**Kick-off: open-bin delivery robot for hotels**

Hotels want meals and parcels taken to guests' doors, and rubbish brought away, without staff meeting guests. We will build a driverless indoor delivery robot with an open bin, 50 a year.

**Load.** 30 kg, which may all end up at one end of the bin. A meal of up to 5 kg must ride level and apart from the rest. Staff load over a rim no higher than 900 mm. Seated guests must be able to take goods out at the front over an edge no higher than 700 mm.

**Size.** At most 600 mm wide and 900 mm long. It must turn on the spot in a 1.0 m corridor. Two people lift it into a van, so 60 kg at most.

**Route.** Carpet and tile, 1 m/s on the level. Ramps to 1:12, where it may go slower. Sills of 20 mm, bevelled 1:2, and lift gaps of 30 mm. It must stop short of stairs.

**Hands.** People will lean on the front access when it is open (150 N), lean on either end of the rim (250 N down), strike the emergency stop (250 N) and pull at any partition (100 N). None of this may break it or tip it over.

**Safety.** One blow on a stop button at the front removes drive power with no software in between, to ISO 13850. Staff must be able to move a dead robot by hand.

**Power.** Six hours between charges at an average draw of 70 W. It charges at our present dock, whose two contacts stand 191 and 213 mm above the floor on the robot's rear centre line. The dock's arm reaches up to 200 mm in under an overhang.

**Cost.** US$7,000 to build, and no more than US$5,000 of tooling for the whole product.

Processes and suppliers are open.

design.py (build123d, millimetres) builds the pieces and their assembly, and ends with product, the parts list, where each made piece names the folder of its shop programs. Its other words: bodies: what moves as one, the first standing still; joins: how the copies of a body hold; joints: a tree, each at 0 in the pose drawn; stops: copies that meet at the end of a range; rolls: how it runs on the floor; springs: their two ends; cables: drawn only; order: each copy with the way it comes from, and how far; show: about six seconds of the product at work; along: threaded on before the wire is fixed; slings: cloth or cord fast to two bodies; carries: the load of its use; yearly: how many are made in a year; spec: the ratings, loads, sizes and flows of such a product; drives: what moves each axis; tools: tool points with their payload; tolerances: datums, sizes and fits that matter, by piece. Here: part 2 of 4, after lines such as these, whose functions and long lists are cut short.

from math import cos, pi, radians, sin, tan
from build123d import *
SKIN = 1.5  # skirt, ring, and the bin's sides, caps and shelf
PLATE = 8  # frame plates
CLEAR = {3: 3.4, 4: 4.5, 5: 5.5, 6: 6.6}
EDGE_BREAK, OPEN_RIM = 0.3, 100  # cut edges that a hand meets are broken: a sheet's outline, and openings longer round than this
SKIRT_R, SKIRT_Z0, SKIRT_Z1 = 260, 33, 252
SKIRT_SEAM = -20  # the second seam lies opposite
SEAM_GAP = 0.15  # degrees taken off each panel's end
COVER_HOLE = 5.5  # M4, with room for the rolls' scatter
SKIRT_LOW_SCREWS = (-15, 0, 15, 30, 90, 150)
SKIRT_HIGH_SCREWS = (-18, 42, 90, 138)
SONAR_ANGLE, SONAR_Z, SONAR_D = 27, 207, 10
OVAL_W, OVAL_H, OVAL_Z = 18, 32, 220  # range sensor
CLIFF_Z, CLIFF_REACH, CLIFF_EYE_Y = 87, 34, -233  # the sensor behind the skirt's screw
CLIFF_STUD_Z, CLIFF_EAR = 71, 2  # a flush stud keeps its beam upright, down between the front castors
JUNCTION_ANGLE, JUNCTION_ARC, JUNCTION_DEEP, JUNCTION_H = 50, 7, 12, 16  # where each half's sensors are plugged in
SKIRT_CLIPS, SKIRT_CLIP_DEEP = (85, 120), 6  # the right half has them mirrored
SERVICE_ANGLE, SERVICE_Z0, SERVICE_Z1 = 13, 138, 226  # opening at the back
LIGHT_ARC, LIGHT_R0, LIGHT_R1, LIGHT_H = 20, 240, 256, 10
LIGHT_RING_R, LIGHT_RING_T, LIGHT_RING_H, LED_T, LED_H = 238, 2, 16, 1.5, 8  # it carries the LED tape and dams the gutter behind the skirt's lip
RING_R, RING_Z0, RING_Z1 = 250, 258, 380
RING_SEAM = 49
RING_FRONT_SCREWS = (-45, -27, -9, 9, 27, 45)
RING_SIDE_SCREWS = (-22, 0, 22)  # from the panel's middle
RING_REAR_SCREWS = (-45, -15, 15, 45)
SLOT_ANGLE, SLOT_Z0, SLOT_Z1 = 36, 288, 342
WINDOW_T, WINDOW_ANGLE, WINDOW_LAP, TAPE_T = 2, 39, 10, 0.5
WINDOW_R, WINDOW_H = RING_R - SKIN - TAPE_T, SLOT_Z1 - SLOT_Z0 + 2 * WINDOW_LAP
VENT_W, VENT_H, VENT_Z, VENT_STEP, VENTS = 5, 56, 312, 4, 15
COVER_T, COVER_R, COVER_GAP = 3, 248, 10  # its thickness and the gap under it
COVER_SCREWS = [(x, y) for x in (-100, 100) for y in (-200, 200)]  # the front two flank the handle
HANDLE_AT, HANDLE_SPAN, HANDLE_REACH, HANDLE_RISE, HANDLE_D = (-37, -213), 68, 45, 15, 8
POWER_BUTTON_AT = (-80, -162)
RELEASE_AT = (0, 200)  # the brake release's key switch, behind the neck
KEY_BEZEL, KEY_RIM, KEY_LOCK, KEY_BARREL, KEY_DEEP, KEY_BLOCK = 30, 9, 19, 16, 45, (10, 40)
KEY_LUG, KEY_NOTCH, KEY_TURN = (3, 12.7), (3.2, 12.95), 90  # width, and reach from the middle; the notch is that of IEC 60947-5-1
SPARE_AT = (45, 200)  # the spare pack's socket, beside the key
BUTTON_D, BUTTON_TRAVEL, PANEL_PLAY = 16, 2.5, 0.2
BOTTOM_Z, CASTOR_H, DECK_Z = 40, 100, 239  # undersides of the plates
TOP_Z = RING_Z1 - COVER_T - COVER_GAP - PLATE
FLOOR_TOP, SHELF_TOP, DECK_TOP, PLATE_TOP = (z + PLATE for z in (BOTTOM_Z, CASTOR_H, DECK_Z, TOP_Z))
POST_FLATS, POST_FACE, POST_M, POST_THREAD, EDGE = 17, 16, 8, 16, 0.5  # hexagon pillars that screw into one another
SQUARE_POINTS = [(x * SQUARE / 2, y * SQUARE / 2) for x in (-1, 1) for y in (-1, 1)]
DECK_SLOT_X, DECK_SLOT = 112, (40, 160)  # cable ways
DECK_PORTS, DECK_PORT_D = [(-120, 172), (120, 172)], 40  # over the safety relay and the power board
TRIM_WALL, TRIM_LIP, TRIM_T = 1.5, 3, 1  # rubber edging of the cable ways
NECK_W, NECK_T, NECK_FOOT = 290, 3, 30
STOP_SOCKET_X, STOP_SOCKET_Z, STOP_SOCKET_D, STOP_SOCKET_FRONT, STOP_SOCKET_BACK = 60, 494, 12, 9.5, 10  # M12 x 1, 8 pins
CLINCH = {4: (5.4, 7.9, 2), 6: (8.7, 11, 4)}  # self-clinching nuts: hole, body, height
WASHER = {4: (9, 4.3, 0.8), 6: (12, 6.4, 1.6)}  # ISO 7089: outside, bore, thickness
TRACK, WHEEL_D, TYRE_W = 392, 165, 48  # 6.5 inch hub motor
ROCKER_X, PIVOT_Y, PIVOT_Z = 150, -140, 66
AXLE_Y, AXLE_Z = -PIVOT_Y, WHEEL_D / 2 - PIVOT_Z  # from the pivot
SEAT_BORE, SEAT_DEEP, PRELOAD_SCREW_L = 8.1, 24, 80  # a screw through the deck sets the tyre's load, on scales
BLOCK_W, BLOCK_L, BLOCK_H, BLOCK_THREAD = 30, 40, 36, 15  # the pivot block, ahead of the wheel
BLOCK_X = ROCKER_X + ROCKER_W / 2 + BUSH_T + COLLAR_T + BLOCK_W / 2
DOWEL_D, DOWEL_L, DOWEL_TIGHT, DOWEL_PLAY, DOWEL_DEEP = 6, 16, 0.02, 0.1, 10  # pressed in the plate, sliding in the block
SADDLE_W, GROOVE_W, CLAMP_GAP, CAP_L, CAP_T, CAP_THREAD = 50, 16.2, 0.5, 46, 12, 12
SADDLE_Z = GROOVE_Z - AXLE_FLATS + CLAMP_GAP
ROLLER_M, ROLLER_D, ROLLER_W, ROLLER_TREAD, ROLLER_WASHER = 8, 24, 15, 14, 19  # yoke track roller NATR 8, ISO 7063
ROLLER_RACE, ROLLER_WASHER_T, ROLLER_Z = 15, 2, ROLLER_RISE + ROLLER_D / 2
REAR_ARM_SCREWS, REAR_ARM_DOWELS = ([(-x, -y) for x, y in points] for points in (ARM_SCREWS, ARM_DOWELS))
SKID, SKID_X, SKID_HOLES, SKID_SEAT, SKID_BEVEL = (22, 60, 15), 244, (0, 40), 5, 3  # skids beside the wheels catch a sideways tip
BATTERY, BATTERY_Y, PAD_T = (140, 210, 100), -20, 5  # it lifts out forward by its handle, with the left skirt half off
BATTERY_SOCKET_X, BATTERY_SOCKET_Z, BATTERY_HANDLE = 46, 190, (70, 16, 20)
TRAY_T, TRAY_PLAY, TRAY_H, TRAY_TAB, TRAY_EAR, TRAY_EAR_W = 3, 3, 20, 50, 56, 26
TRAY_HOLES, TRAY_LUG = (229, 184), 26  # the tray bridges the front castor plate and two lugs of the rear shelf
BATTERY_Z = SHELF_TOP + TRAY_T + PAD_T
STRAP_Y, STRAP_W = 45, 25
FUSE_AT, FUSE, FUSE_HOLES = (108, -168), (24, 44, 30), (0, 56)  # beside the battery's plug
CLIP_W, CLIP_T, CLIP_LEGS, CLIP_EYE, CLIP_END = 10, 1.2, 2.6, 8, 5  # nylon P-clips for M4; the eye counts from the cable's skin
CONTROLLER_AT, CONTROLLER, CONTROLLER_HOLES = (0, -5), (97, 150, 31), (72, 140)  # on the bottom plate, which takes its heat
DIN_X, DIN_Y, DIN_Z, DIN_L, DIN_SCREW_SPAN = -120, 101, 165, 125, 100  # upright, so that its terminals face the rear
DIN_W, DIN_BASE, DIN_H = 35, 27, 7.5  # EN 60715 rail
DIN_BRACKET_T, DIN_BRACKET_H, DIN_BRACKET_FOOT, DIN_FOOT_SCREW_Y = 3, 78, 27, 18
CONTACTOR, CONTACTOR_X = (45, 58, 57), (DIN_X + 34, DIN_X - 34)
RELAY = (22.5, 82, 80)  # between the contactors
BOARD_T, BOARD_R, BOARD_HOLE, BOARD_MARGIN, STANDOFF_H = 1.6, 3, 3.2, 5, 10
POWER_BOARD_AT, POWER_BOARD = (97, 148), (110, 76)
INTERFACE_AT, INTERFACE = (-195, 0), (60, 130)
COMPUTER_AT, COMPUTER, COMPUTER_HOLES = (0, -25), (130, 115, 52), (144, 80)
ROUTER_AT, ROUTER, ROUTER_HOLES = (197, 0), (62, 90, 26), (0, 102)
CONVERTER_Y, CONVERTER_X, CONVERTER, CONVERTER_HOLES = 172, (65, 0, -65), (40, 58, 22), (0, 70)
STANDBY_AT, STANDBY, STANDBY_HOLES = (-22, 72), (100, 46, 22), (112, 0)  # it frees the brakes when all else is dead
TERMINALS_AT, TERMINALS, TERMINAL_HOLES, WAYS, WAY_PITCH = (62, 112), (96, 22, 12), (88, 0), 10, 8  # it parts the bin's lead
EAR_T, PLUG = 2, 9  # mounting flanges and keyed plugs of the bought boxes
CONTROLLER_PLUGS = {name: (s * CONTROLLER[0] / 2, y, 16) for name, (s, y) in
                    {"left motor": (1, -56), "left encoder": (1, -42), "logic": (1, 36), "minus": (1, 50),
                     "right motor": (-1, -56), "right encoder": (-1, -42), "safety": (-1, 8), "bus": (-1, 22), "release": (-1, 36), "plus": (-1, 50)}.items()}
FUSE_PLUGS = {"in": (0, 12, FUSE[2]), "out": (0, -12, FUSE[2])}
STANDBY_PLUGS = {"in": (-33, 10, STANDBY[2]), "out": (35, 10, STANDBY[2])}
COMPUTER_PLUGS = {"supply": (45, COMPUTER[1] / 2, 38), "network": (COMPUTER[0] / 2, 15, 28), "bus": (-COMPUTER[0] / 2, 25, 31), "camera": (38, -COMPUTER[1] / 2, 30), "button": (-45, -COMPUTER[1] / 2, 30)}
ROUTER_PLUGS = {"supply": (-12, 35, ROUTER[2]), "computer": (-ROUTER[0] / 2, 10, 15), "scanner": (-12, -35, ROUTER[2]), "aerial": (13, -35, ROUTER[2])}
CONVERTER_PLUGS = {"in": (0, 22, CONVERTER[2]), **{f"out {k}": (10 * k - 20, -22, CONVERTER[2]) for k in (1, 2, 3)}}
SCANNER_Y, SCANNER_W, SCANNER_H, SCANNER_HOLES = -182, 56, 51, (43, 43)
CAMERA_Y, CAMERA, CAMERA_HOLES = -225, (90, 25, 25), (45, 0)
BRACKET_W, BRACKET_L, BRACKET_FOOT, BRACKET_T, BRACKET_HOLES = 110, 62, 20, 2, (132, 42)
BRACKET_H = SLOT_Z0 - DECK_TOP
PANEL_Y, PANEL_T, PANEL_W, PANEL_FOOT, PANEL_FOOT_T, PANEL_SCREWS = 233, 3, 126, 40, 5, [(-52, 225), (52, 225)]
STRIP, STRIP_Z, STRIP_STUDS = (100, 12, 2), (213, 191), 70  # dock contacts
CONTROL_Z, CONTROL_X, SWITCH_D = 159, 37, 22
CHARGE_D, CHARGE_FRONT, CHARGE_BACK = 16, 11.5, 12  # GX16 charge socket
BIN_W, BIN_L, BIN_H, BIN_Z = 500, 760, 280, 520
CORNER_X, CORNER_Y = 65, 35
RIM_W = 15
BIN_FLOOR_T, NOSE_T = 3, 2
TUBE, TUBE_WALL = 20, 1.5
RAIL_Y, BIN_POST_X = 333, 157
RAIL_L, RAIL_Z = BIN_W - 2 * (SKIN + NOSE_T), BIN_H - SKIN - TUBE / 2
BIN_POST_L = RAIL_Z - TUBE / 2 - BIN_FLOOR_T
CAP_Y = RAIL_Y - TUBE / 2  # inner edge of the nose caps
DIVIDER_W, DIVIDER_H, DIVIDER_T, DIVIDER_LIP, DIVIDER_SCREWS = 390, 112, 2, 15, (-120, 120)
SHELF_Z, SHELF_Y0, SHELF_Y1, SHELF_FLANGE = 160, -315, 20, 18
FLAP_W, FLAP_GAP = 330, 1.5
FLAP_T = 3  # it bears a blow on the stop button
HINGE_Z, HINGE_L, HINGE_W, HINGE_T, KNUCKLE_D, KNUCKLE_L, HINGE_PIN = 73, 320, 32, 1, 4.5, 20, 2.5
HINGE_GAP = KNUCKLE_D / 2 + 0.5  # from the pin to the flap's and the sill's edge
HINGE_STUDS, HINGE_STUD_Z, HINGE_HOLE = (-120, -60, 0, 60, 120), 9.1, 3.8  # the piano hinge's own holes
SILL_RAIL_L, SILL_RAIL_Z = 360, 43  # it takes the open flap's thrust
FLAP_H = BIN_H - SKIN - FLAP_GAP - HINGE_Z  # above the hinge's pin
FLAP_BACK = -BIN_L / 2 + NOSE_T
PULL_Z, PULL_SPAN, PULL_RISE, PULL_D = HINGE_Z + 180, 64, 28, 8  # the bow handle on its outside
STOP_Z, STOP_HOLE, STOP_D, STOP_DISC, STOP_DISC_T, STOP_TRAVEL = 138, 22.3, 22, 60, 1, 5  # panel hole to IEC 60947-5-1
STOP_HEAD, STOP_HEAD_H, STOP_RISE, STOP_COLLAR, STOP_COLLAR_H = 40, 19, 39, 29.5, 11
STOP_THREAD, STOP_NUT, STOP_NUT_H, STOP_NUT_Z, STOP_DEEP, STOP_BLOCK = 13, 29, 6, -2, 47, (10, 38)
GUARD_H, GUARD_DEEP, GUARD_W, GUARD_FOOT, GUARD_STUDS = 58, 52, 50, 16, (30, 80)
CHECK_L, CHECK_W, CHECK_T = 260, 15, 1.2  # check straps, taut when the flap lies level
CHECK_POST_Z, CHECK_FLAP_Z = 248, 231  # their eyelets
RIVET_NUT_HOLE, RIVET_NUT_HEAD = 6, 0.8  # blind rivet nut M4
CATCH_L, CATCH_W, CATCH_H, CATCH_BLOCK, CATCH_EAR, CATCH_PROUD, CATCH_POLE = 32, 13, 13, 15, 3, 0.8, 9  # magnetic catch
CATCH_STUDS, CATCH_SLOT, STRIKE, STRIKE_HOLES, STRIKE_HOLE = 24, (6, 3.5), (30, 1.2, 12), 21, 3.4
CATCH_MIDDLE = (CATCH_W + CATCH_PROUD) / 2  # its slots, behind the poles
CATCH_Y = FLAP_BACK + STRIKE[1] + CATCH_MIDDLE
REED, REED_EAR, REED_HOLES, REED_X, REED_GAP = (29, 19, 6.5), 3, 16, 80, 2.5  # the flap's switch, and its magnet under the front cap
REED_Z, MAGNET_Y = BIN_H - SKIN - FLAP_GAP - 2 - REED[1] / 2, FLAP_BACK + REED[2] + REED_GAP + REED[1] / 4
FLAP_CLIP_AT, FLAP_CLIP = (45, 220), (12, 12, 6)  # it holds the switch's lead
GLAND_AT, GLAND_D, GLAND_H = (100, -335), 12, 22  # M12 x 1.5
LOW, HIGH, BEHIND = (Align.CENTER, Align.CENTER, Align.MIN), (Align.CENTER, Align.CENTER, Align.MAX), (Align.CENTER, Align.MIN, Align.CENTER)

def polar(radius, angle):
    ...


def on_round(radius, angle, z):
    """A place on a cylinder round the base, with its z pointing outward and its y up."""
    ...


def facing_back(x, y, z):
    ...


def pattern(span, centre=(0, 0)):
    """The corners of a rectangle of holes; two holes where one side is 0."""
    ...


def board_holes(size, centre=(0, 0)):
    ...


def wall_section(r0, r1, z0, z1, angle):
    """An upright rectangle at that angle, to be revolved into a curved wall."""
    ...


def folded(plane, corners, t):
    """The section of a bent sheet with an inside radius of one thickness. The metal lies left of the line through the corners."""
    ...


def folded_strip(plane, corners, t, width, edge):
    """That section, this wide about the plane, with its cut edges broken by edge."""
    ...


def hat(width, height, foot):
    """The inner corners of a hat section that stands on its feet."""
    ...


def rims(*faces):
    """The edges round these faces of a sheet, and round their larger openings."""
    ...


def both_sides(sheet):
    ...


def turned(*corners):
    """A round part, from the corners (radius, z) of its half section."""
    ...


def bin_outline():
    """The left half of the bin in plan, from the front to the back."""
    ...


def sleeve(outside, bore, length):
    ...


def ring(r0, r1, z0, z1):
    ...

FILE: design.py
def make_roller_hub():
    """The inner ring between its two end washers, which the screw clamps."""
    with BuildPart() as hub:
        add(sleeve(ROLLER_WASHER, ROLLER_M, ROLLER_W))
        add(ring(ROLLER_RACE / 2, ROLLER_D / 2, ROLLER_WASHER_T, ROLLER_W - ROLLER_WASHER_T), mode=Mode.SUBTRACT)
    return hub.part


def make_anti_tip_roller():
    side, play, end_play = (ROLLER_W - ROLLER_TREAD) / 2, 0.05, 0.2
    with BuildPart() as tread:
        add(ring(ROLLER_WASHER / 2 + play, ROLLER_D / 2, side, ROLLER_W - side))
        chamfer(tread.edges().filter_by(GeomType.CIRCLE).group_by(SortBy.RADIUS)[-1], EDGE)
        add(ring(ROLLER_RACE / 2 + play, ROLLER_D / 2, ROLLER_WASHER_T + end_play, ROLLER_W - ROLLER_WASHER_T - end_play))
    return tread.part


def make_side_skid():
    """It hangs under z = 0, with its screws' heads sunk."""
    with BuildPart() as skid:
        Box(*SKID, align=HIGH)
        chamfer(skid.edges().group_by(Axis.Z)[0], SKID_BEVEL)
        with Locations(*pattern(SKID_HOLES)):
            Hole(CLEAR[4] / 2)
        with Locations(*[(x, y, -SKID_SEAT) for x, y in pattern(SKID_HOLES)]):
            Cylinder(4.5, SKID[2], align=HIGH, mode=Mode.SUBTRACT)
    return skid.part


# ================================================================ covers
def rolled_panel(radius, z0, z1, start, arc, holes):
    """A rolled cover that stands on z = 0, with holes (diameter, angle, height above the floor)."""
    with BuildPart() as panel:
        revolve(wall_section(radius - SKIN, radius, 0, z1 - z0, start + SEAM_GAP), Axis.Z, arc - 2 * SEAM_GAP)
        for d, angle, z in holes:
            with Locations(on_round(radius, angle, z - z0)):
                Hole(d / 2, 2 * SKIN)
    return panel.part


def skirt_holes(turn):
    return [*((COVER_HOLE, a + turn, BOTTOM_Z + PLATE / 2) for a in SKIRT_LOW_SCREWS), *((COVER_HOLE, a + turn, DECK_Z + PLATE / 2) for a in SKIRT_HIGH_SCREWS),
            *((SONAR_D + PANEL_PLAY, a + turn, SONAR_Z) for a in (SONAR_ANGLE, 180 - SONAR_ANGLE)), *([] if turn else [(CLEAR[3], 0, CLIFF_Z), (3, 0, CLIFF_STUD_Z)])]


def ring_holes(angles):
    return [(COVER_HOLE, a, TOP_Z + PLATE / 2) for a in angles]


def make_left_skirt():
    with BuildPart() as skirt:
        add(rolled_panel(SKIRT_R, SKIRT_Z0, SKIRT_Z1, SKIRT_SEAM, 180, skirt_holes(0)))
        with BuildSketch(Plane(on_round(SKIRT_R, 0, OVAL_Z - SKIRT_Z0))):
            SlotOverall(OVAL_H, OVAL_W, rotation=90)
        extrude(amount=-2 * SKIN, mode=Mode.SUBTRACT)
        chamfer(rims(*both_sides(skirt)), EDGE_BREAK)
    return skirt.part


def make_right_skirt():
    with BuildPart() as skirt:
        add(rolled_panel(SKIRT_R, SKIRT_Z0, SKIRT_Z1, SKIRT_SEAM + 180, 180, skirt_holes(180)))
        revolve(wall_section(SKIRT_R - 2 * SKIN, SKIRT_R + SKIN, SERVICE_Z0 - SKIRT_Z0, SERVICE_Z1 - SKIRT_Z0, 180 - SERVICE_ANGLE), Axis.Z, 2 * SERVICE_ANGLE, mode=Mode.SUBTRACT)
        chamfer(rims(*both_sides(skirt)), EDGE_BREAK)
    return skirt.part


def make_front_ring_panel():
    with BuildPart() as panel:
        add(rolled_panel(RING_R, RING_Z0, RING_Z1, -RING_SEAM, 2 * RING_SEAM, ring_holes(RING_FRONT_SCREWS)))
        revolve(wall_section(RING_R - 2 * SKIN, RING_R + SKIN, SLOT_Z0 - RING_Z0, SLOT_Z1 - RING_Z0, -SLOT_ANGLE), Axis.Z, 2 * SLOT_ANGLE, mode=Mode.SUBTRACT)
        chamfer(rims(*both_sides(panel)), EDGE_BREAK)
    return panel.part


def make_side_ring_panel():
    with BuildPart() as panel:
        add(rolled_panel(RING_R, RING_Z0, RING_Z1, RING_SEAM - 90, 180 - 2 * RING_SEAM, ring_holes(RING_SIDE_SCREWS)))
        chamfer(rims(*both_sides(panel)), EDGE_BREAK)
    return panel.part


VENT_ANGLES = [(k - (VENTS - 1) / 2) * VENT_STEP for k in range(VENTS)]


def make_rear_ring_panel():
    with BuildPart() as panel:
        add(rolled_panel(RING_R, RING_Z0, RING_Z1, -RING_SEAM, 2 * RING_SEAM, ring_holes(RING_REAR_SCREWS)))
        with BuildSketch(*[Plane(on_round(RING_R, a, VENT_Z - RING_Z0)) for a in VENT_ANGLES]):  # vents for the computer
            SlotOverall(VENT_H, VENT_W, rotation=90)
        extrude(amount=-2 * SKIN, mode=Mode.SUBTRACT)
        chamfer(rims(*both_sides(panel)), EDGE_BREAK)
    return panel.part


def curved_strip(r0, r1, height, arc):
    with BuildPart() as strip:
        revolve(wall_section(r0, r1, 0, height, -arc / 2), Axis.Z, arc)
    return strip.part


def make_scanner_window():
    return curved_strip(WINDOW_R - WINDOW_T, WINDOW_R, WINDOW_H, 2 * WINDOW_ANGLE)


def make_window_tape():
    return curved_strip(WINDOW_R, WINDOW_R + TAPE_T, WINDOW_LAP - 1, 2 * WINDOW_ANGLE)


def make_light_diffuser():
    return curved_strip(LIGHT_R0, LIGHT_R1, LIGHT_H, LIGHT_ARC)


def make_light_ring():
    return ring(LIGHT_RING_R - LIGHT_RING_T, LIGHT_RING_R, 0, LIGHT_RING_H)


def make_led_tape():
    """Its back sticks on the light ring, and it shines outward into a diffuser."""
    return curved_strip(LIGHT_RING_R, LIGHT_RING_R + LED_T, LED_H, LIGHT_ARC)


def make_antenna():
    return curved_strip(WINDOW_R - WINDOW_T - 1, WINDOW_R - WINDOW_T, 14, 12)


def make_top_cover():
    with BuildPart() as cover:
        with BuildSketch():
            Circle(COVER_R)
            RectangleRounded(NECK_W + 4, NECK_W + 4, 3, mode=Mode.SUBTRACT)
        extrude(amount=COVER_T)
        chamfer(rims(cover.faces().sort_by(Axis.Z)[-1]), EDGE_BREAK)  # the lower edge lies inside the ring
        with Locations(*COVER_SCREWS, *pattern((HANDLE_SPAN, 0), HANDLE_AT)):
            Hole(CLEAR[4] / 2 + 0.25)
        with Locations(POWER_BUTTON_AT):
            Hole((BUTTON_D + PANEL_PLAY) / 2)
        with Locations(SPARE_AT):
            Hole((STOP_SOCKET_D + PANEL_PLAY) / 2)
        with Locations(RELEASE_AT):
            Hole(SWITCH_D / 2 + PANEL_PLAY)
            Box(KEY_NOTCH[0] + PANEL_PLAY, KEY_NOTCH[1] + PANEL_PLAY, COVER_T, align=(Align.CENTER, Align.MIN, Align.MIN), mode=Mode.SUBTRACT)
    return cover.part


def make_handle():
    """An offset pull: two feet, and a loop that lies forward."""
    x = HANDLE_SPAN / 2
    with BuildPart() as handle:
        with BuildLine() as path:
            FilletPolyline((-x, 0, 0), (-x, 0, HANDLE_RISE), (-x, -HANDLE_REACH, HANDLE_RISE), (x, -HANDLE_REACH, HANDLE_RISE), (x, 0, HANDLE_RISE), (x, 0, 0), radius=6)
        with BuildSketch():
            with Locations((-x, 0)):
                Circle(HANDLE_D / 2)
        sweep(path=path.wire())
        with GridLocations(HANDLE_SPAN, 0, 2, 1):
            Cylinder(2, 8.5, align=LOW, mode=Mode.SUBTRACT)
    return handle.part


RANGE_SENSOR = (11, 22, 14)


def make_sensor_bezel():
    """It fills the skirt's oval from inside. Its origin is the oval's middle, on the base's axis."""
    with BuildPart() as bezel:
        with BuildSketch(Plane(on_round(SKIRT_R, 0, 0))):
            SlotOverall(OVAL_H - 0.6, OVAL_W - 0.6, rotation=90)
        extrude(amount=-RANGE_SENSOR[2] + 2)
        revolve(wall_section(SKIRT_R - SKIN - 2, SKIRT_R - SKIN, -OVAL_H / 2 - 6, OVAL_H / 2 + 2, -4), Axis.Z, 8)
        with BuildSketch(Plane(on_round(SKIRT_R, 0, 0))):
            RectangleRounded(RANGE_SENSOR[0] + 0.2, RANGE_SENSOR[1] + 0.2, 3)
        extrude(amount=-RANGE_SENSOR[2], mode=Mode.SUBTRACT)
    return bezel.part


def make_range_sensor():
    with BuildPart() as sensor:
        Box(RANGE_SENSOR[0], RANGE_SENSOR[1], RANGE_SENSOR[2] - 2, align=HIGH)
        fillet(sensor.edges().filter_by(Axis.Z), 3)
        with Locations((0, 0, 2 - RANGE_SENSOR[2])):
            Box(OVAL_W, OVAL_H - 2, 8, align=HIGH)
        with GridLocations(0, 10, 1, 2):  # sender and receiver
            Hole(3, 0.6)
    return sensor.part


def make_ultrasonic_sensor():
    return turned((0, -22), (8, -22), (8, -SKIN - 0.13), (SONAR_D / 2, -SKIN - 0.13), (SONAR_D / 2, 0), (0, 0))


def make_cliff_sensor():
    """Its end and its ear lie on the skirt at z = 0, and its eye looks along -y."""
    ear = CLIFF_STUD_Z - CLIFF_Z
    with BuildPart() as sensor:
        Box(10, 16, CLIFF_REACH, align=HIGH)
        with Locations((0, ear + 2, 0)):
            Box(10, 14, CLIFF_EAR, align=HIGH)
        Hole(1.5, 8)
        with Locations((0, ear)):
            Hole(CLEAR[3] / 2)
        with Locations(Location((0, -8, -(SKIRT_R - SKIN + CLIFF_EYE_Y)), (90, 0, 0))):
            Hole(3, 1)
    return sensor.part


def make_sensor_junction():
    """It sticks on the skirt's inside, with its socket facing the middle. Its origin lies on the base's axis."""
    with BuildPart() as junction:
        revolve(wall_section(SKIRT_R - SKIN - JUNCTION_DEEP, SKIRT_R - SKIN, -JUNCTION_H / 2, JUNCTION_H / 2, -JUNCTION_ARC / 2), Axis.Z, JUNCTION_ARC)
        with Locations(on_round(SKIRT_R - SKIN - JUNCTION_DEEP, 0, 0)):
            Box(PLUG, PLUG, PLUG)
    return junction.part


def make_skirt_clip():
    """It sticks on the skirt's inside, round a lead that runs level. Its origin lies on the base's axis."""
    with BuildPart() as clip:
        revolve(wall_section(SKIRT_R - SKIN - SKIRT_CLIP_DEEP, SKIRT_R - SKIN, -6, 6, -1.25), Axis.Z, 2.5)
        with Locations(on_round(SKIRT_R - SKIN - SKIRT_CLIP_DEEP / 2, 0, 0) * Rot(0, 90, 0)):
            Hole(1.7)
    return clip.part


def make_service_panel():
    """A recess behind the skirt's rear opening, for the dock strips and controls. It stands on the rear shelf."""
    height, z0 = SERVICE_Z1 + PANEL_T + 2 - SHELF_TOP, SERVICE_Z0 - 2 - SHELF_TOP
    back = Plane((0, PANEL_Y, 0), (-1, 0, 0), (0, 1, 0))
    with BuildPart() as panel:
        with BuildSketch(back):
            Rectangle(PANEL_W, height, align=(Align.CENTER, Align.MIN))
        extrude(amount=PANEL_T)
        with BuildSketch(back):  # cheeks round the recess
            with Locations((0, (height + z0 - PANEL_T) / 2)):
                Rectangle(PANEL_W, height - z0 + PANEL_T)
                RectangleRounded(PANEL_W - 2 * PANEL_T, height - z0 - PANEL_T, 3, mode=Mode.SUBTRACT)
        extrude(amount=SKIRT_R - PANEL_Y)
        Cylinder(SKIRT_R - SKIN - 1, 2 * height, mode=Mode.INTERSECT)
        with Locations((0, PANEL_Y - PANEL_FOOT / 2)):
            Box(PANEL_W, PANEL_FOOT, PANEL_FOOT_T, align=LOW)
        with BuildSketch(Plane.YZ.offset(-PANEL_W / 2), Plane.YZ.offset(PANEL_W / 2 - PANEL_T)):  # gussets
            Polygon((PANEL_Y - PANEL_FOOT, 0), (PANEL_Y, 0), (PANEL_Y, height), (PANEL_Y - 2, height), align=None)
        extrude(amount=PANEL_T)
        with Locations(*[(x, y, PANEL_FOOT_T) for x, y in PANEL_SCREWS]):
            Hole(CLEAR[4] / 2 + 0.25, PANEL_FOOT_T)
        with Locations(*[(x, y, PANEL_FOOT_T) for x, y in REAR_ARM_SCREWS]):  # room for the heads of the rear roller arms' screws
            Hole(6, PANEL_FOOT_T)
        with BuildSketch(back):
            for d, x in ((BUTTON_D, CONTROL_X), (SWITCH_D, 0), (CHARGE_D, -CONTROL_X)):
                with Locations((x, CONTROL_Z - SHELF_TOP)):
                    Circle(d / 2 + PANEL_PLAY)
            with Locations(*[(x, z - SHELF_TOP) for z in STRIP_Z for x in (-STRIP_STUDS / 2, STRIP_STUDS / 2)]):
                Circle(CLEAR[4] / 2 + 0.15)
        extrude(amount=PANEL_T, mode=Mode.SUBTRACT)
    return panel.part


def make_dock_strip():
    with BuildPart() as strip:
        with BuildSketch():
            SlotOverall(*STRIP[:2])
        extrude(amount=STRIP[2])
        with GridLocations(STRIP_STUDS, 0, 2, 1):
            Hole(2)
    return strip.part


# ================================================================ electrics
def make_battery_tray():
    """Four low tabs stand round the battery, and four ears take the screws."""
    x, y = (side / 2 + TRAY_PLAY + TRAY_T for side in BATTERY[:2])
    flat_x, flat_y = x - 2 * TRAY_T, y - 2 * TRAY_T
    with BuildPart() as tray:
        with BuildSketch():
            RectangleRounded(2 * (flat_x + TRAY_EAR), 2 * flat_y, 6)
            with GridLocations(2 * (flat_x + TRAY_EAR), 0, 2, 1):
                Rectangle(2 * TRAY_EAR, 2 * (flat_y - TRAY_EAR_W), mode=Mode.SUBTRACT)
        extrude(amount=TRAY_T)
        for plane, half in ((Plane.XZ, x), (Plane.YZ, y)):
            extrude(folded(plane, [(-half, TRAY_H), (-half, 0), (half, 0), (half, TRAY_H)], TRAY_T), amount=TRAY_TAB / 2, both=True)
        with Locations(*pattern(TRAY_HOLES)):
            Hole(CLEAR[6] / 2 + 0.2)
    return tray.part


def make_battery_pad():
    with BuildPart() as pad:
        with BuildSketch():
            RectangleRounded(BATTERY[0] - 4, BATTERY[1] - 4, 5)
        extrude(amount=PAD_T)
    return pad.part


def make_battery():
    with BuildPart() as battery:
        Box(*BATTERY, align=LOW)
        fillet(battery.edges().filter_by(Axis.Z), 6)
        with Locations((0, -BATTERY[1] / 2, 0.4 * BATTERY[2])):  # its handle
            Box(BATTERY_HANDLE[0], BATTERY_HANDLE[1], BATTERY_HANDLE[2], align=(Align.CENTER, Align.MAX, Align.CENTER))
            Box(BATTERY_HANDLE[0] - 4, BATTERY_HANDLE[1] - 2, BATTERY_HANDLE[2], align=(Align.CENTER, Align.MAX, Align.CENTER), mode=Mode.SUBTRACT)
        for x, height in ((BATTERY_SOCKET_X, 2 * PLUG), (-BATTERY_SOCKET_X, PLUG)):  # keyed sockets: one for both poles, one for its gauge's data
            with Locations((x, -BATTERY[1] / 2, BATTERY_SOCKET_Z - BATTERY_Z)):
                Box(PLUG, PLUG, height)
    return battery.part


def make_battery_strap():
    """A loop round the battery and its tray."""
    height = TRAY_T + PAD_T + BATTERY[2]
    with BuildPart() as strap:
        with BuildSketch(Plane.XZ):
            with Locations((0, height / 2)):
                RectangleRounded(BATTERY[0] + 2 * SKIN, height + 2 * SKIN, SKIN)
                Rectangle(BATTERY[0], height, mode=Mode.SUBTRACT)
        extrude(amount=STRAP_W / 2, both=True)
    return strap.part


def make_cable_clip(d):
    """It lies on z = 0, round a cable that runs along y; its screw is at +x."""
    r, eye = d / 2 + CLIP_T, d / 2 + CLIP_EYE
    with BuildPart() as clip:
        with BuildSketch(Plane.XZ):
            Rectangle(eye + CLIP_END, CLIP_LEGS, align=Align.MIN)
            with Locations((0, r)):
                Circle(r)
                Circle(d / 2, mode=Mode.SUBTRACT)
        extrude(amount=CLIP_W / 2, both=True)
        with Locations((eye, 0)):
            Hole(2.2)
    return clip.part


def edging(opening):
    """A channel that grips the rim of this opening in the deck."""
    with BuildPart() as channel:
        for z in (-TRIM_T, PLATE):
            extrude(Pos(0, 0, z) * opening(TRIM_LIP), amount=TRIM_T)
        extrude(opening(0), amount=PLATE)
        extrude(opening(-TRIM_WALL), amount=2 * PLATE, both=True, mode=Mode.SUBTRACT)
    return channel.part


def deck_slot(grown=0):
    with BuildSketch() as slot:
        SlotOverall(DECK_SLOT[1] + 2 * grown, DECK_SLOT[0] + 2 * grown, rotation=90)
    return slot.sketch


def deck_port(grown=0):
    with BuildSketch() as port:
        Circle(DECK_PORT_D / 2 + grown)
    return port.sketch


def make_slot_edging():
    return edging(deck_slot)


def make_port_edging():
    return edging(deck_port)


def eared_box(size, flange, holes, plugs, fins=0):
    """A bought box on a mounting flange, with holes for M4, its plugs, and cooling grooves on top."""
    with BuildPart() as box:
        Box(*size, align=LOW)
        fillet(box.edges().filter_by(Axis.Z), 3)
        Box(*flange, EAR_T, align=LOW)
        with Locations(*pattern(holes)):
            Hole(CLEAR[4] / 2 + 0.15)
        with Locations(*plugs.values()):
            Box(PLUG, PLUG, PLUG)
        if fins:
            with Locations((0, 0, size[2])):
                with GridLocations(8, 0, fins, 1):
                    Box(4, size[1] / 3, 10, mode=Mode.SUBTRACT)
    return box.part


def make_motor_controller():
    return eared_box((CONTROLLER[0], CONTROLLER[1] - 22, CONTROLLER[2]), CONTROLLER[:2], CONTROLLER_HOLES, CONTROLLER_PLUGS, 11)


def make_computer():
    return eared_box(COMPUTER, (COMPUTER_HOLES[0] + 12, COMPUTER_HOLES[1] + 16), COMPUTER_HOLES, COMPUTER_PLUGS, 15)


def make_router():
    return eared_box(ROUTER, (20, ROUTER_HOLES[1] + 10), ROUTER_HOLES, ROUTER_PLUGS)


def make_converter():
    return eared_box(CONVERTER, (16, CONVERTER_HOLES[1] + 10), CONVERTER_HOLES, CONVERTER_PLUGS, 4)


def make_fuse_holder():
    return eared_box(FUSE, (14, FUSE_HOLES[1] + 10), FUSE_HOLES, FUSE_PLUGS)


def make_standby_pack():
    return eared_box(STANDBY, (STANDBY_HOLES[0] + 10, 20), STANDBY_HOLES, STANDBY_PLUGS)


def make_terminal_block():
    """Two rows of screw terminals between barriers."""
    with BuildPart() as block:
        Box(*TERMINALS[:2], EAR_T, align=LOW)
        Box(WAYS * WAY_PITCH - 1, *TERMINALS[1:], align=LOW)
        with Locations((0, 0, TERMINALS[2] / 2)):
            with GridLocations(WAY_PITCH, 0, WAYS, 1):
                Box(WAY_PITCH - 1, *TERMINALS[1:], align=LOW, mode=Mode.SUBTRACT)
            with GridLocations(WAY_PITCH, TERMINALS[1] / 2, WAYS, 2):
                Cylinder(2.8, 2, align=LOW)
        with Locations(*pattern(TERMINAL_HOLES)):
            Hole(CLEAR[4] / 2 + 0.15)
    return block.part


def make_din_bracket():
    """An angle that stands on z = 0; the rail lies on y = 0, over its foot."""
    with BuildPart() as bracket:
        extrude(folded(Plane.YZ, [(-DIN_BRACKET_T, DIN_BRACKET_H), (-DIN_BRACKET_T, 0), (DIN_BRACKET_FOOT, 0)], DIN_BRACKET_T), amount=DIN_L / 2, both=True)
        with Locations(*pattern((DIN_SCREW_SPAN, 0), (0, DIN_FOOT_SCREW_Y))):
            Hole(CLEAR[4] / 2 + 0.25)
        with Locations(*[facing_back(x, 0, DIN_Z - SHELF_TOP) for x in (-DIN_SCREW_SPAN / 2, DIN_SCREW_SPAN / 2)]):
            Hole(CLINCH[4][0] / 2)
    return bracket.part


def make_din_rail():
    with BuildPart() as rail:
        with BuildSketch(Plane.YZ):
            Rectangle(DIN_BASE, DIN_H, align=(Align.CENTER, Align.MIN))
            with Locations((0, DIN_H - 0.5)):
                Rectangle(DIN_W, 1)
            with Locations((0, 1)):
                Rectangle(DIN_BASE - 2, DIN_H, align=(Align.CENTER, Align.MIN), mode=Mode.SUBTRACT)
        extrude(amount=DIN_L / 2, both=True)
        with GridLocations(DIN_SCREW_SPAN, 0, 2, 1):
            Hole(2.6)
    return rail.part


def din_device(size):
    """It stands on the rail's face at z = 0; its foot clips round the rail's lips."""
    with BuildPart() as device:
        Box(*size, align=LOW)
        Box(size[0], DIN_W + 10, 3.5, align=HIGH)
        Box(size[0], DIN_W, 1, align=HIGH, mode=Mode.SUBTRACT)
        Box(size[0], DIN_W - 3, 3.5, align=HIGH, mode=Mode.SUBTRACT)
        with Locations((0, 0, size[2])):  # the raised front between the rows of terminals
            Box(size[0], size[1] - 32, 6, align=LOW)
    return device.part


def make_contactor():
    return din_device(CONTACTOR)


def make_safety_relay():
    return din_device(RELAY)


def bare_board(size):
    with BuildPart() as board:
        with BuildSketch():
            RectangleRounded(*size, BOARD_R)
        extrude(amount=BOARD_T)
        with Locations(*board_holes(size)):
            Hole(BOARD_HOLE / 2)
    return board.part


def make_power_board():
    return bare_board(POWER_BOARD)


def make_interface_board():
    return bare_board(INTERFACE)


def make_scanner_bracket():
    """A hat with a tongue for the camera. Its origin lies under the scanner."""
    tongue = SCANNER_Y - CAMERA_Y + CAMERA[1] / 2
    with BuildPart() as bracket:
        extrude(folded(Plane.XZ, hat(BRACKET_W - 2 * BRACKET_T, BRACKET_H - BRACKET_T, BRACKET_FOOT + BRACKET_T), BRACKET_T), amount=BRACKET_L / 2, both=True)
        with BuildSketch(Plane.XY.offset(BRACKET_H)):
            RectangleRounded(CAMERA[0], tongue, 5, align=(Align.CENTER, Align.MAX))
        extrude(amount=-BRACKET_T)
        with Locations(*pattern(BRACKET_HOLES)):
            Hole(COVER_HOLE / 2)
        with Locations(*pattern(SCANNER_HOLES), *pattern(CAMERA_HOLES, (0, CAMERA_Y - SCANNER_Y))):
            Hole(CLEAR[3] / 2 + 0.1)
    return bracket.part


def make_laser_scanner():
    with BuildPart() as scanner:
        Box(SCANNER_W, SCANNER_W, 30, align=LOW)
        fillet(scanner.edges().filter_by(Axis.Z), 5)
        Cylinder(SCANNER_W / 2 - 2, SCANNER_H, align=LOW)
        fillet(scanner.edges().sort_by(Axis.Z)[-1], 3)
        with Locations(*pattern(SCANNER_HOLES)):
            Cylinder(1.5, 8, align=LOW, mode=Mode.SUBTRACT)
    return scanner.part


def make_depth_camera():
    with BuildPart() as camera:
        Box(*CAMERA, align=LOW)
        fillet(camera.edges().filter_by(Axis.Y), 10)
        with Locations(*pattern(CAMERA_HOLES)):
            Cylinder(1.5, 8, align=LOW, mode=Mode.SUBTRACT)
        with Locations(*[Location((x, -CAMERA[1] / 2, CAMERA[2] / 2), (90, 0, 0)) for x in (-32, -17, 0, 32)]):
            Hole(4, 1)
    return camera.part


# Panel parts seat on z = 0 and face +z.
def make_push_button_body():
    return turned((0, -33), (5, -33), (5, -26), (7, -26), (7, -15), (BUTTON_D / 2, -15), (BUTTON_D / 2, 0), (9, 0), (9, 1.2), (8.2, 2), (7.2, 2), (7.2, -0.5 - BUTTON_TRAVEL), (0, -0.5 - BUTTON_TRAVEL))


def make_push_button_cap():
    return turned((0, -0.5), (7.1, -0.5), (7.1, 2), (6.5, 2.5), (0, 2.5))


def make_switch_body():
    with BuildPart() as body:
        Cylinder(SWITCH_D / 2, 8, align=LOW)
        Box(34, 30, 34, align=HIGH)
        Cylinder(3.05, 24, mode=Mode.SUBTRACT)
        with Locations((0, 0, -12)):  # room for the spindle's cam
            Cylinder(8.1, 4.2, mode=Mode.SUBTRACT)
    return body.part


def make_switch_knob():
    with BuildPart() as knob:
        Cylinder(SWITCH_D / 2 - 0.5, 5, align=LOW)
        Box(6, SWITCH_D - 3, 15, align=LOW)
        Cylinder(3, 20, align=HIGH)
        with Locations((0, 0, -20)):  # the cam that works the contacts
            Cylinder(8, 4)
    return knob.part


def make_key_switch_head():
    with BuildPart() as head:
        Cylinder(KEY_BEZEL / 2, KEY_RIM, align=LOW)
        chamfer(head.edges().group_by(Axis.Z)[-1], 1.5)
        Cylinder(SWITCH_D / 2, KEY_BARREL, align=HIGH)
        Box(*KEY_LUG, 1.6, align=(Align.CENTER, Align.MIN, Align.MAX))  # it sits in the cover's notch
        with Locations((0, 0, 2)):
            Cylinder(KEY_LOCK / 2 + 0.15, KEY_RIM, align=LOW, mode=Mode.SUBTRACT)
        with Locations((0, 0, -KEY_BARREL)):  # a slot clocks the contacts' carrier
            Box(SWITCH_D, KEY_LUG[0] + 0.1, 3, align=LOW, mode=Mode.SUBTRACT)
    return head.part

def make_key_switch_lock():
    with BuildPart() as lock:
        with Locations((0, 0, 2)):
            Cylinder(KEY_LOCK / 2, KEY_RIM - 0.5, align=LOW)
        chamfer(lock.edges().group_by(Axis.Z)[-1], 0.6)
        with Locations((0, 0, 4)):
            Box(2, 8, KEY_RIM, align=LOW, mode=Mode.SUBTRACT)
    return lock.part


def make_key_switch_nut():
    with BuildPart() as nut:
        add(sleeve(28.6, SWITCH_D, 5))
        with PolarLocations(14.6, 12):  # grips for the ring spanner
            Hole(1.2)
    return nut.part


def make_key_switch_contacts():
    width, length = KEY_BLOCK
    with BuildPart() as contacts:
        with Locations((0, 0, -KEY_BARREL)):  # the carrier clamps on the barrel's end
            Box(KEY_BEZEL, 34, 8)
            Cylinder(SWITCH_D / 2 + 0.05, 4, align=LOW, mode=Mode.SUBTRACT)
            Box(KEY_BEZEL, KEY_LUG[0], 2.8, align=LOW)
        with Locations((0, 0, -KEY_DEEP)):
            with GridLocations(2 * width, 0, 2, 1):
                Box(width - 0.2, length, KEY_DEEP - KEY_BARREL - 4, align=LOW)
            with GridLocations(2 * width, length - 10, 2, 2):  # sunk terminal screws
                Cylinder(3.3, 4, mode=Mode.SUBTRACT)
        with Locations((0, 0, 8 - KEY_DEEP)):  # the wires go in at the blocks' ends
            with GridLocations(2 * width, length, 2, 2):
                Box(5, 8, 4.5, mode=Mode.SUBTRACT)
    return contacts.part


def gx_socket(d, front, back):
    """Its flange lies behind the panel; back reaches to the ends of its solder cups."""
    r, flange, bore = d / 2, d / 8 + 0.5, 0.4 * d
    return turned((0, -back), (r / 2, -back), (r / 2, 4 - back), (r, 4 - back), (r, -flange), (r + 1.5, -flange), (r + 1.5, 0), (r, 0), (r, front), (bore, front), (bore, 3), (0, 3))


def make_charge_socket():
    return gx_socket(CHARGE_D, CHARGE_FRONT, CHARGE_BACK)


def make_stop_socket():
    return gx_socket(STOP_SOCKET_D, STOP_SOCKET_FRONT, STOP_SOCKET_BACK)


def make_stop_plug():
    r, front = STOP_SOCKET_D / 2, STOP_SOCKET_FRONT
    return turned((0, 3), (r - 1.3, 3), (r - 1.3, front), (r, front), (r, front - 4), (r + 1.5, front - 4), (r + 1.5, 14), (r, 14), (r, 28), (4, 32), (4, 38), (0, 38))


# ================================================================ bin; its pieces have their origin in the middle of its underside
def make_bin_floor():
    with BuildPart() as floor:
        with BuildSketch() as outline:
            Polygon(*bin_outline(), *[(-x, -y) for x, y in bin_outline()], align=None)
            fillet(outline.vertices(), 2 * NOSE_T)
        extrude(amount=BIN_FLOOR_T)
        with Locations(*SQUARE_POINTS):
            Hole(CLEAR[6] / 2 + 0.4)
        with Locations(GLAND_AT):
            Hole((GLAND_D + PANEL_PLAY) / 2)
        chamfer(rims(floor.faces().sort_by(Axis.Z)[0]), EDGE_BREAK)  # the upper edge lies in the walls' seam
    return floor.part


def make_bin_side(edge=EDGE_BREAK):
    x = BIN_W / 2
    with BuildPart() as side:
        extrude(folded(Plane.XZ, [(x, BIN_FLOOR_T), (x, BIN_H), (x - RIM_W, BIN_H)], SKIN), amount=CAP_Y, both=True)
        with Locations((x - SKIN / 2, 0, BIN_FLOOR_T)):  # the wall runs on under the caps
            Box(SKIN, BIN_L - 2 * CORNER_Y, BIN_H - BIN_FLOOR_T - 2 * SKIN, align=LOW)
        if edge:  # the rim's edge and the wall's outer corners are free; the rest lies in seams
            rim, *_, wall = side.faces().sort_by(Axis.X)
            chamfer([*rim.edges().filter_by(Axis.Y), *wall.edges().filter_by(Axis.Z)], edge)
    return side.part


def make_rear_nose():
    """An end wall with both cut corners, and a lap inside each side wall. It is drawn at the front."""
    (x0, y0), (x1, y1) = bin_outline()[:2]
    lap = [(x0, y0), (x1 - SKIN, y1 - SKIN * CORNER_Y / CORNER_X), (x1 - SKIN, -CAP_Y)]
    with BuildPart() as nose:
        extrude(folded(Plane.XY.offset(BIN_FLOOR_T), [(-x, y) for x, y in reversed(lap)] + lap, NOSE_T), amount=BIN_H - BIN_FLOOR_T - SKIN)
    return nose.part


FRONT = Plane.XZ.offset(BIN_L / 2)


def make_front_nose():
    with BuildPart() as nose:
        add(make_rear_nose())
        with BuildSketch(FRONT):
            with Locations((0, HINGE_Z - HINGE_GAP)):
                RectangleRounded(FLAP_W + 2 * FLAP_GAP, BIN_H, NOSE_T, align=(Align.CENTER, Align.MIN))
            with Locations(*[(x, HINGE_Z - HINGE_STUD_Z) for x in HINGE_STUDS]):
                Circle(1.5)
        extrude(amount=-NOSE_T, mode=Mode.SUBTRACT)
    return nose.part


def make_rear_cap():
    """It closes the top of a nose. It is drawn at the front."""
    half = [*bin_outline()[:2], (BIN_W / 2, -CAP_Y)]
    with BuildPart() as cap:
        with BuildSketch() as outline:
            Polygon(*half, *[(-x, y) for x, y in reversed(half)], align=None)
            fillet(outline.vertices().sort_by(Axis.Y)[:4], 2 * NOSE_T)
        extrude(amount=SKIN)
        chamfer(rims(cap.faces().sort_by(Axis.Z)[-1]), EDGE_BREAK)  # the lower edge lies in the seams
    return cap.part


def make_front_cap():
    with BuildPart() as cap:
        add(make_rear_cap())
        with Locations(*pattern((CATCH_STUDS, 0), (0, CATCH_Y))):
            Hole(1.5)
    return cap.part


def square_tube(length, holes=()):
    """Along z from 0, with holes for rivet nuts in its -y wall."""
    with BuildPart() as tube:
        with BuildSketch():
            Rectangle(TUBE, TUBE)
            Rectangle(TUBE - 2 * TUBE_WALL, TUBE - 2 * TUBE_WALL, mode=Mode.SUBTRACT)
        extrude(amount=length)
        for z in holes:
            with Locations(Location((0, -TUBE / 2, z), (90, 0, 0))):
                Hole(RIVET_NUT_HOLE / 2, TUBE_WALL)
    return tube.part


CROSS_BAR_HOLES = [RAIL_L / 2 + x for x in DIVIDER_SCREWS]
FRONT_POST_HOLES = [CHECK_POST_Z - BIN_FLOOR_T]


def make_end_rail():
    return square_tube(RAIL_L)


def make_cross_bar():
    return square_tube(RAIL_L, CROSS_BAR_HOLES)


def make_sill_rail():
    return square_tube(SILL_RAIL_L)


def make_rear_post():
    return square_tube(BIN_POST_L)


def make_front_post():
    return square_tube(BIN_POST_L, FRONT_POST_HOLES)


def make_shelf(edge=EDGE_BREAK):
    """Its top is z = 0. The front edge stands up; the other three hang down."""
    x = BIN_W / 2 - SKIN
    with BuildPart() as shelf:
        add(folded_strip(Plane.YZ, [(SHELF_Y1, -SHELF_FLANGE), (SHELF_Y1, 0), (SHELF_Y0 + SKIN, 0), (SHELF_Y0 + SKIN, SHELF_FLANGE)], SKIN, 2 * (x - 2 * SKIN), edge))
        extrude(folded(Plane.XZ.offset(-SHELF_Y1 + 2 * SKIN), [(x, -SHELF_FLANGE), (x, 0), (-x, 0), (-x, -SHELF_FLANGE)], SKIN), amount=SHELF_Y1 - SHELF_Y0 - 4 * SKIN)
        with Locations(*SQUARE_POINTS[::2]):  # a driver reaches the bin's front screws through these
            Hole(7)
    return shelf.part


def make_divider(edge=EDGE_BREAK):
    """Its back lies on y = 0, with its screws at z = 0."""
    top = TUBE / 2
    with BuildPart() as divider:
        add(folded_strip(Plane.YZ, [(-DIVIDER_LIP, top - DIVIDER_H), (0, top - DIVIDER_H), (0, top)], DIVIDER_T, DIVIDER_W, edge))
        with Locations(*[Location((x, 0, 0), (90, 0, 0)) for x in DIVIDER_SCREWS]):
            Hole(CLEAR[4] / 2 + 0.25)
    return divider.part


FLAP_STUDS = [*((x, HINGE_Z + HINGE_STUD_Z) for x in HINGE_STUDS), *pattern(GUARD_STUDS, (0, STOP_Z)), *pattern((REED_HOLES, 0), (REED_X, REED_Z - REED[1] / 4))]
CHECK_STUDS = pattern((2 * BIN_POST_X, 0), (0, CHECK_FLAP_Z))
PULL_SCREWS = pattern((PULL_SPAN, 0), (0, PULL_Z))


def make_flap():
    """A hand draws it open by the pull on its outside."""
    with BuildPart() as flap:
        with BuildSketch(Plane.XZ.offset(-FLAP_BACK)):
            with Locations((0, HINGE_Z + HINGE_GAP)):
                RectangleRounded(FLAP_W, FLAP_H - HINGE_GAP, 2, align=(Align.CENTER, Align.MIN))
            for d, places in ((STOP_HOLE, [(0, STOP_Z)]), (3, FLAP_STUDS), (4, CHECK_STUDS), (CLEAR[4], PULL_SCREWS)):
                with Locations(*places):
                    Circle(d / 2, mode=Mode.SUBTRACT)
        extrude(amount=FLAP_T)
        chamfer(rims(*both_sides(flap)), EDGE_BREAK)
    return flap.part


def make_flap_pull():
    """A bow handle that stands on z = 0."""
    x = PULL_SPAN / 2
    with BuildPart() as pull:
        with BuildLine() as path:
            FilletPolyline((-x, 0, 0), (-x, 0, PULL_RISE), (x, 0, PULL_RISE), (x, 0, 0), radius=6)
        with BuildSketch():
            with Locations((-x, 0)):
                Circle(PULL_D / 2)
        sweep(path=path.wire())
        with GridLocations(PULL_SPAN, 0, 2, 1):
            Cylinder(2, 8.5, align=LOW, mode=Mode.SUBTRACT)
    return pull.part


def make_check_strap():
    """With the flap shut, it hangs in a loop between the flap and a front post."""
    post = -RAIL_Y - TUBE / 2 - RIVET_NUT_HEAD
    middle, r = (FLAP_BACK + post) / 2, (post - FLAP_BACK) / 2
    low = (CHECK_POST_Z + CHECK_FLAP_Z + pi * (r - CHECK_T / 2) - CHECK_L) / 2
    with BuildPart() as strap:
        with BuildSketch(Plane.YZ):
            with Locations((middle, low)):
                Circle(r)
                Circle(r - CHECK_T, mode=Mode.SUBTRACT)
                Rectangle(3 * r, 2 * r, align=(Align.CENTER, Align.MIN), mode=Mode.SUBTRACT)
            for y, z in ((FLAP_BACK, CHECK_FLAP_Z), (post - CHECK_T, CHECK_POST_Z)):
                with Locations((y, low)):
                    Rectangle(CHECK_T, z + CHECK_W / 2 - low, align=Align.MIN)
        extrude(amount=CHECK_W / 2, both=True)
        with Locations(Location((0, FLAP_BACK, CHECK_FLAP_Z), (90, 0, 0)), Location((0, post, CHECK_POST_Z), (90, 0, 0))):
            Cylinder(CLEAR[4] / 2, 4 * CHECK_T, mode=Mode.SUBTRACT)
    return strap.part


def make_stop_guard():
    """A hat over the stop button's contacts, standing on z = 0."""
    with BuildPart() as guard:
        extrude(folded(Plane.YZ, hat(GUARD_H - 2 * SKIN, GUARD_DEEP - SKIN, GUARD_FOOT + SKIN), SKIN), amount=GUARD_W / 2, both=True)
        with Locations(*pattern(GUARD_STUDS)):
            Hole(CLEAR[3] / 2 + 0.4)
    return guard.part


def hinge_leaf(side):
    """The pin is the x axis; the leaf lies above or below it, on the inner face of the panel."""
    knuckles = round(HINGE_L / KNUCKLE_L)
    with BuildPart() as leaf:
        with Locations((0, (KNUCKLE_D - HINGE_T) / 2, side * HINGE_W / 4)):
            Box(HINGE_L, HINGE_T, HINGE_W / 2)
        Cylinder(KNUCKLE_D / 2, HINGE_L, rotation=(0, 90, 0))
        with Locations(*[((k - (knuckles - 1) / 2) * HINGE_L / knuckles, 0, 0) for k in range(side < 0, knuckles, 2)]):
            Box(HINGE_L / knuckles + 0.2, KNUCKLE_D + 1, KNUCKLE_D + 0.6, mode=Mode.SUBTRACT)
        with Locations(*[Location((x, 0, side * HINGE_STUD_Z), (90, 0, 0)) for x in HINGE_STUDS]):
            Hole(HINGE_HOLE / 2)
    return leaf.part


def make_hinge_fixed_leaf():
    with BuildPart() as leaf:
        add(hinge_leaf(-1))
        Cylinder(HINGE_PIN / 2, HINGE_L, rotation=(0, 90, 0))
    return leaf.part


def make_hinge_moving_leaf():
    with BuildPart() as leaf:
        add(hinge_leaf(1))
        Cylinder(HINGE_PIN / 2 + 0.03, HINGE_L, rotation=(0, 90, 0), mode=Mode.SUBTRACT)
    return leaf.part


# The catch seats on z = 0, and its poles meet the strike at y = 0. Its slots set the shut flap upright.
def make_catch_housing():
    with BuildPart() as housing:
        with Locations((0, CATCH_MIDDLE, 0)):
            Box(CATCH_L, CATCH_W - CATCH_PROUD, CATCH_EAR, align=LOW)
            fillet(housing.edges().filter_by(Axis.Z), 3)
            Box(CATCH_BLOCK, CATCH_W - CATCH_PROUD, CATCH_H, align=LOW)
        fillet(housing.edges().filter_by(Axis.Y).group_by(Axis.Z)[-1], 1)
        with BuildSketch():
            with Locations(*pattern((CATCH_STUDS, 0), (0, CATCH_MIDDLE))):
                SlotOverall(*CATCH_SLOT, rotation=90)
        extrude(amount=CATCH_EAR, mode=Mode.SUBTRACT)
        with Locations((0, 0, CATCH_H / 2)):  # the magnet's pocket
            Box(CATCH_BLOCK - 3.6, CATCH_W - 1.4, CATCH_POLE + 0.4, align=BEHIND, mode=Mode.SUBTRACT)
    return housing.part


def make_catch_magnet():
    with BuildPart() as magnet:
        with Locations((0, 0, CATCH_H / 2)):
            Box(CATCH_BLOCK - 4, CATCH_W - 2.2, CATCH_POLE, align=BEHIND)
            Box(CATCH_BLOCK - 4, 2, CATCH_POLE - 3, align=BEHIND, mode=Mode.SUBTRACT)  # between the poles
    return magnet.part


def make_catch_strike():
    with BuildPart() as strike:
        with Locations((0, -STRIKE[1] / 2, CATCH_H / 2)):
            Box(*STRIKE)
        fillet(strike.edges().filter_by(Axis.Y), 2)
        with Locations(*[Location((x, 0, CATCH_H / 2), (-90, 0, 0)) for x in (-STRIKE_HOLES / 2, STRIKE_HOLES / 2)]):
            CounterSinkHole(STRIKE_HOLE / 2, STRIKE_HOLE / 2 + 1, STRIKE[1], 90)
    return strike.part


def make_flap_switch():
    """It seats on z = 0, with its flange toward -y."""
    with BuildPart() as case:
        Box(*REED[:2], REED_EAR, align=LOW)
        Box(REED[0], REED[1] / 2, REED[2], align=(Align.CENTER, Align.MIN, Align.MIN))
        fillet(case.edges().filter_by(Axis.Z).group_by(Axis.Y)[0], 3)
        with Locations(*pattern((REED_HOLES, 0), (0, -REED[1] / 4))):
            Hole(HINGE_HOLE / 2)
    return case.part


def make_flap_magnet():
    with BuildPart() as magnet:
        Box(REED[0], REED[1] / 2, REED[2], align=HIGH)
        fillet(magnet.edges().filter_by(Axis.Z), 1)
    return magnet.part


def make_flap_clip():
    """It sticks on z = 0, round a lead that runs along y."""
    with BuildPart() as clip:
        Box(*FLAP_CLIP[:2], 1, align=LOW)
        Box(FLAP_CLIP[2], *FLAP_CLIP[1:], align=LOW)
        with Locations(Location((0, 0, REED[2] / 2), (90, 0, 0))):
            Hole(1.7)
    return clip.part


def make_stop_disc():
    return sleeve(STOP_DISC, STOP_HOLE, STOP_DISC_T)


def make_stop_button_body():
    with BuildPart() as body:
        Cylinder(STOP_COLLAR / 2, STOP_COLLAR_H, align=LOW)
        fillet(body.edges().group_by(Axis.Z)[-1], 1.2)
        Cylinder(STOP_D / 2, STOP_THREAD, align=HIGH)
        with Locations((0, 0, STOP_COLLAR_H)):  # the head's stem slides here
            Cylinder(0.41 * STOP_D + 0.15, 2 * STOP_TRAVEL + 2, mode=Mode.SUBTRACT)
    return body.part


def make_stop_button_head():
    with BuildPart() as head:
        with Locations((0, 0, STOP_RISE)):
            Cylinder(STOP_HEAD / 2, STOP_HEAD_H, align=HIGH)
        fillet(head.edges().group_by(Axis.Z)[-1], STOP_HEAD_H / 2)
        fillet(head.edges().group_by(Axis.Z)[0], 1.5)
        with Locations((0, 0, STOP_COLLAR_H - 0.8)):
            Cylinder(0.41 * STOP_D, STOP_RISE - STOP_COLLAR_H - 2, align=LOW)
        with BuildSketch(Plane.XY.offset(STOP_RISE)):  # arrows that show the way to turn
            for a in (0, 120, 240):
                SlotArc(CenterArc((0, 0), 0.19 * STOP_HEAD, a, 60), 0.035 * STOP_HEAD)
                with Locations(Location((*polar(0.19 * STOP_HEAD, a + 90), 0), (0, 0, a + 30))):
                    RegularPolygon(0.07 * STOP_HEAD, 3)
        extrude(amount=-0.7, mode=Mode.SUBTRACT)
    return head.part


def make_stop_button_nut():
    with BuildPart() as nut:
        with BuildSketch(Plane.XY.offset(STOP_NUT_Z)):
            Circle(STOP_NUT / 2)
            with PolarLocations(STOP_NUT / 2, 12):
                Circle(STOP_NUT / 20, mode=Mode.SUBTRACT)
            Circle(STOP_D / 2, mode=Mode.SUBTRACT)
        extrude(amount=-STOP_NUT_H)
    return nut.part


def make_stop_button_contacts():
    width, length = STOP_BLOCK
    with BuildPart() as contacts:
        with Locations((0, 0, -STOP_THREAD)):
            Box(STOP_COLLAR, STOP_COLLAR, 6, align=HIGH)
            fillet(contacts.edges().filter_by(Axis.Z), 2)
        with Locations((0, 0, -STOP_DEEP)):
            with GridLocations(width, 0, 3, 1):
                Box(width - 0.3, length, STOP_DEEP - STOP_THREAD - 6, align=LOW)
        with Locations((0, 0, 8 - STOP_DEEP)):  # the wires go in at the blocks' ends
            with GridLocations(width, length, 3, 2):
                Box(4.5, 12, 4.5, mode=Mode.SUBTRACT)
        with Locations((0, 0, -STOP_DEEP)):  # sunk terminal screws
            with GridLocations(width, length - 10, 3, 2):
                Cylinder(3.25, 2, mode=Mode.SUBTRACT)
    return contacts.part


def make_cable_gland():
    r = GLAND_D / 2
    with BuildPart() as gland:
        add(make_nut(GLAND_D, 15, 3.5))
        add(turned((2.5, -8), (r, -8), (r, 5.5), (8.4, 5.5), (8.4, 16), (r, GLAND_H), (2.5, GLAND_H)))
    return gland.part


def make_gland_nut():
    return make_nut(GLAND_D, 18, 4)


# ================================================================ standard fasteners
def make_cap_screw(d, length):
    """ISO 4762"""
    head, key = {3: (5.5, 2.5), 4: (7, 3), 6: (10, 5)}[d]
    with BuildPart() as screw:
        Cylinder(head / 2, d, align=LOW)
        Cylinder(d / 2, length, align=HIGH)
        with BuildSketch(Plane.XY.offset(d)):
            RegularPolygon(key / 2, 6, major_radius=False)
        extrude(amount=-d / 2, mode=Mode.SUBTRACT)
    return screw.part


def make_button_screw(d, length):
    """ISO 7380"""
    head, key = {3: (5.7, 2), 4: (7.6, 2.5), 6: (10.5, 4), 8: (14, 5)}[d]
    with BuildPart() as screw:
        with BuildSketch(Plane.XZ):
            with BuildLine():
                shank = Polyline((0.65 * key, 0.55 * d), (0, 0.55 * d), (0, -length), (d / 2, -length), (d / 2, 0), (head / 2, 0), (head / 2, 0.08 * d))
                RadiusArc(shank @ 1, shank @ 0, -0.6 * head)
            make_face()
        revolve(axis=Axis.Z)
        with BuildSketch(Plane.XY.offset(0.55 * d)):
            RegularPolygon(key / 2, 6, major_radius=False)
        extrude(amount=-d / 3, mode=Mode.SUBTRACT)
    return screw.part


def make_nut(d, flats, height):
    with BuildPart() as nut:
        with BuildSketch():
            RegularPolygon(flats / 2, 6, major_radius=False)
            Circle(d / 2, mode=Mode.SUBTRACT)
        extrude(amount=height)
    return nut.part


def make_preload_screw():
    """ISO 4017"""
    with BuildPart() as screw:
        with BuildSketch():
            RegularPolygon(6.5, 6, major_radius=False)
        extrude(amount=5.3)
        Cylinder(POST_M / 2, PRELOAD_SCREW_L, align=HIGH)
    return screw.part


def make_lock_nut(d):
    """ISO 10511"""
    flats, hexagon, height = {3: (5.5, 2.4, 4), 4: (7, 3.2, 5)}[d]
    with BuildPart() as nut:
        add(make_nut(d, flats, hexagon))
        add(sleeve(0.94 * flats, d, height))
    return nut.part


def make_washer(d):
    return sleeve(*WASHER[d])


def make_stud(d, length):
    """Self-clinching, flush with the sheet's far face at z = 0."""
    with BuildPart() as stud:
        Cylinder(d / 2, length, align=LOW)
    return stud.part


def make_clinch_nut(d):
    hole, body, height = CLINCH[d]
    return turned((d / 2, -0.9), (hole / 2, -0.9), (hole / 2, 0), (body / 2, 0), (body / 2, height), (d / 2, height))


def make_flange_nut():
    """DIN 6923, M8"""
    with BuildPart() as nut:
        add(make_nut(POST_M, 13, 8))
        add(turned((POST_M / 2, 0), (8.95, 0), (8.95, 1.2), (6.4, 2.3), (POST_M / 2, 2.3)))
    return nut.part


def make_dowel():
    """ISO 2338"""
    with BuildPart() as dowel:
        Cylinder(DOWEL_D / 2, DOWEL_L, align=LOW)
        chamfer(dowel.edges().filter_by(GeomType.CIRCLE), 0.6)
    return dowel.part


def make_rivet_nut():
    r = RIVET_NUT_HOLE / 2
    return turned((2, -10), (r, -10), (r, 0), (4.5, 0), (4.5, RIVET_NUT_HEAD), (2.1, RIVET_NUT_HEAD), (2.1, -4), (2, -4))


def make_standoff(d):
    flats, stud, depth = {3: (5.5, 6, 7), 4: (7, 8, 8)}[d]
    with BuildPart() as standoff:
        with BuildSketch():
            RegularPolygon(flats / 2, 6, major_radius=False)
        extrude(amount=STANDOFF_H)
        Cylinder(d / 2, stud, align=HIGH)
        with Locations((0, 0, STANDOFF_H)):
            Hole(d / 2, depth)
    return standoff.part


# ================================================================ places
FLIP = Rot(180, 0, 0)
SIDES = (Rot(0, 0, 0), Rot(0, 0, 180))  # the left and the right drive unit; also the front and the rear pair of anti-tip rollers
MOTORS = [side * Location((TRACK / 2, 0, WHEEL_D / 2), (0, 90, 0)) for side in SIDES]
ROCKERS = [Pos(s * ROCKER_X, PIVOT_Y, PIVOT_Z) for s in (1, -1)]
PINS = [Location((s * (BLOCK_X - BLOCK_W / 2), PIVOT_Y, PIVOT_Z), (0, -s * 90, 0)) for s in (1, -1)]
CAPS = [rocker * Pos(0, AXLE_Y, SADDLE_Z - CLAMP_GAP) * FLIP for rocker in ROCKERS]
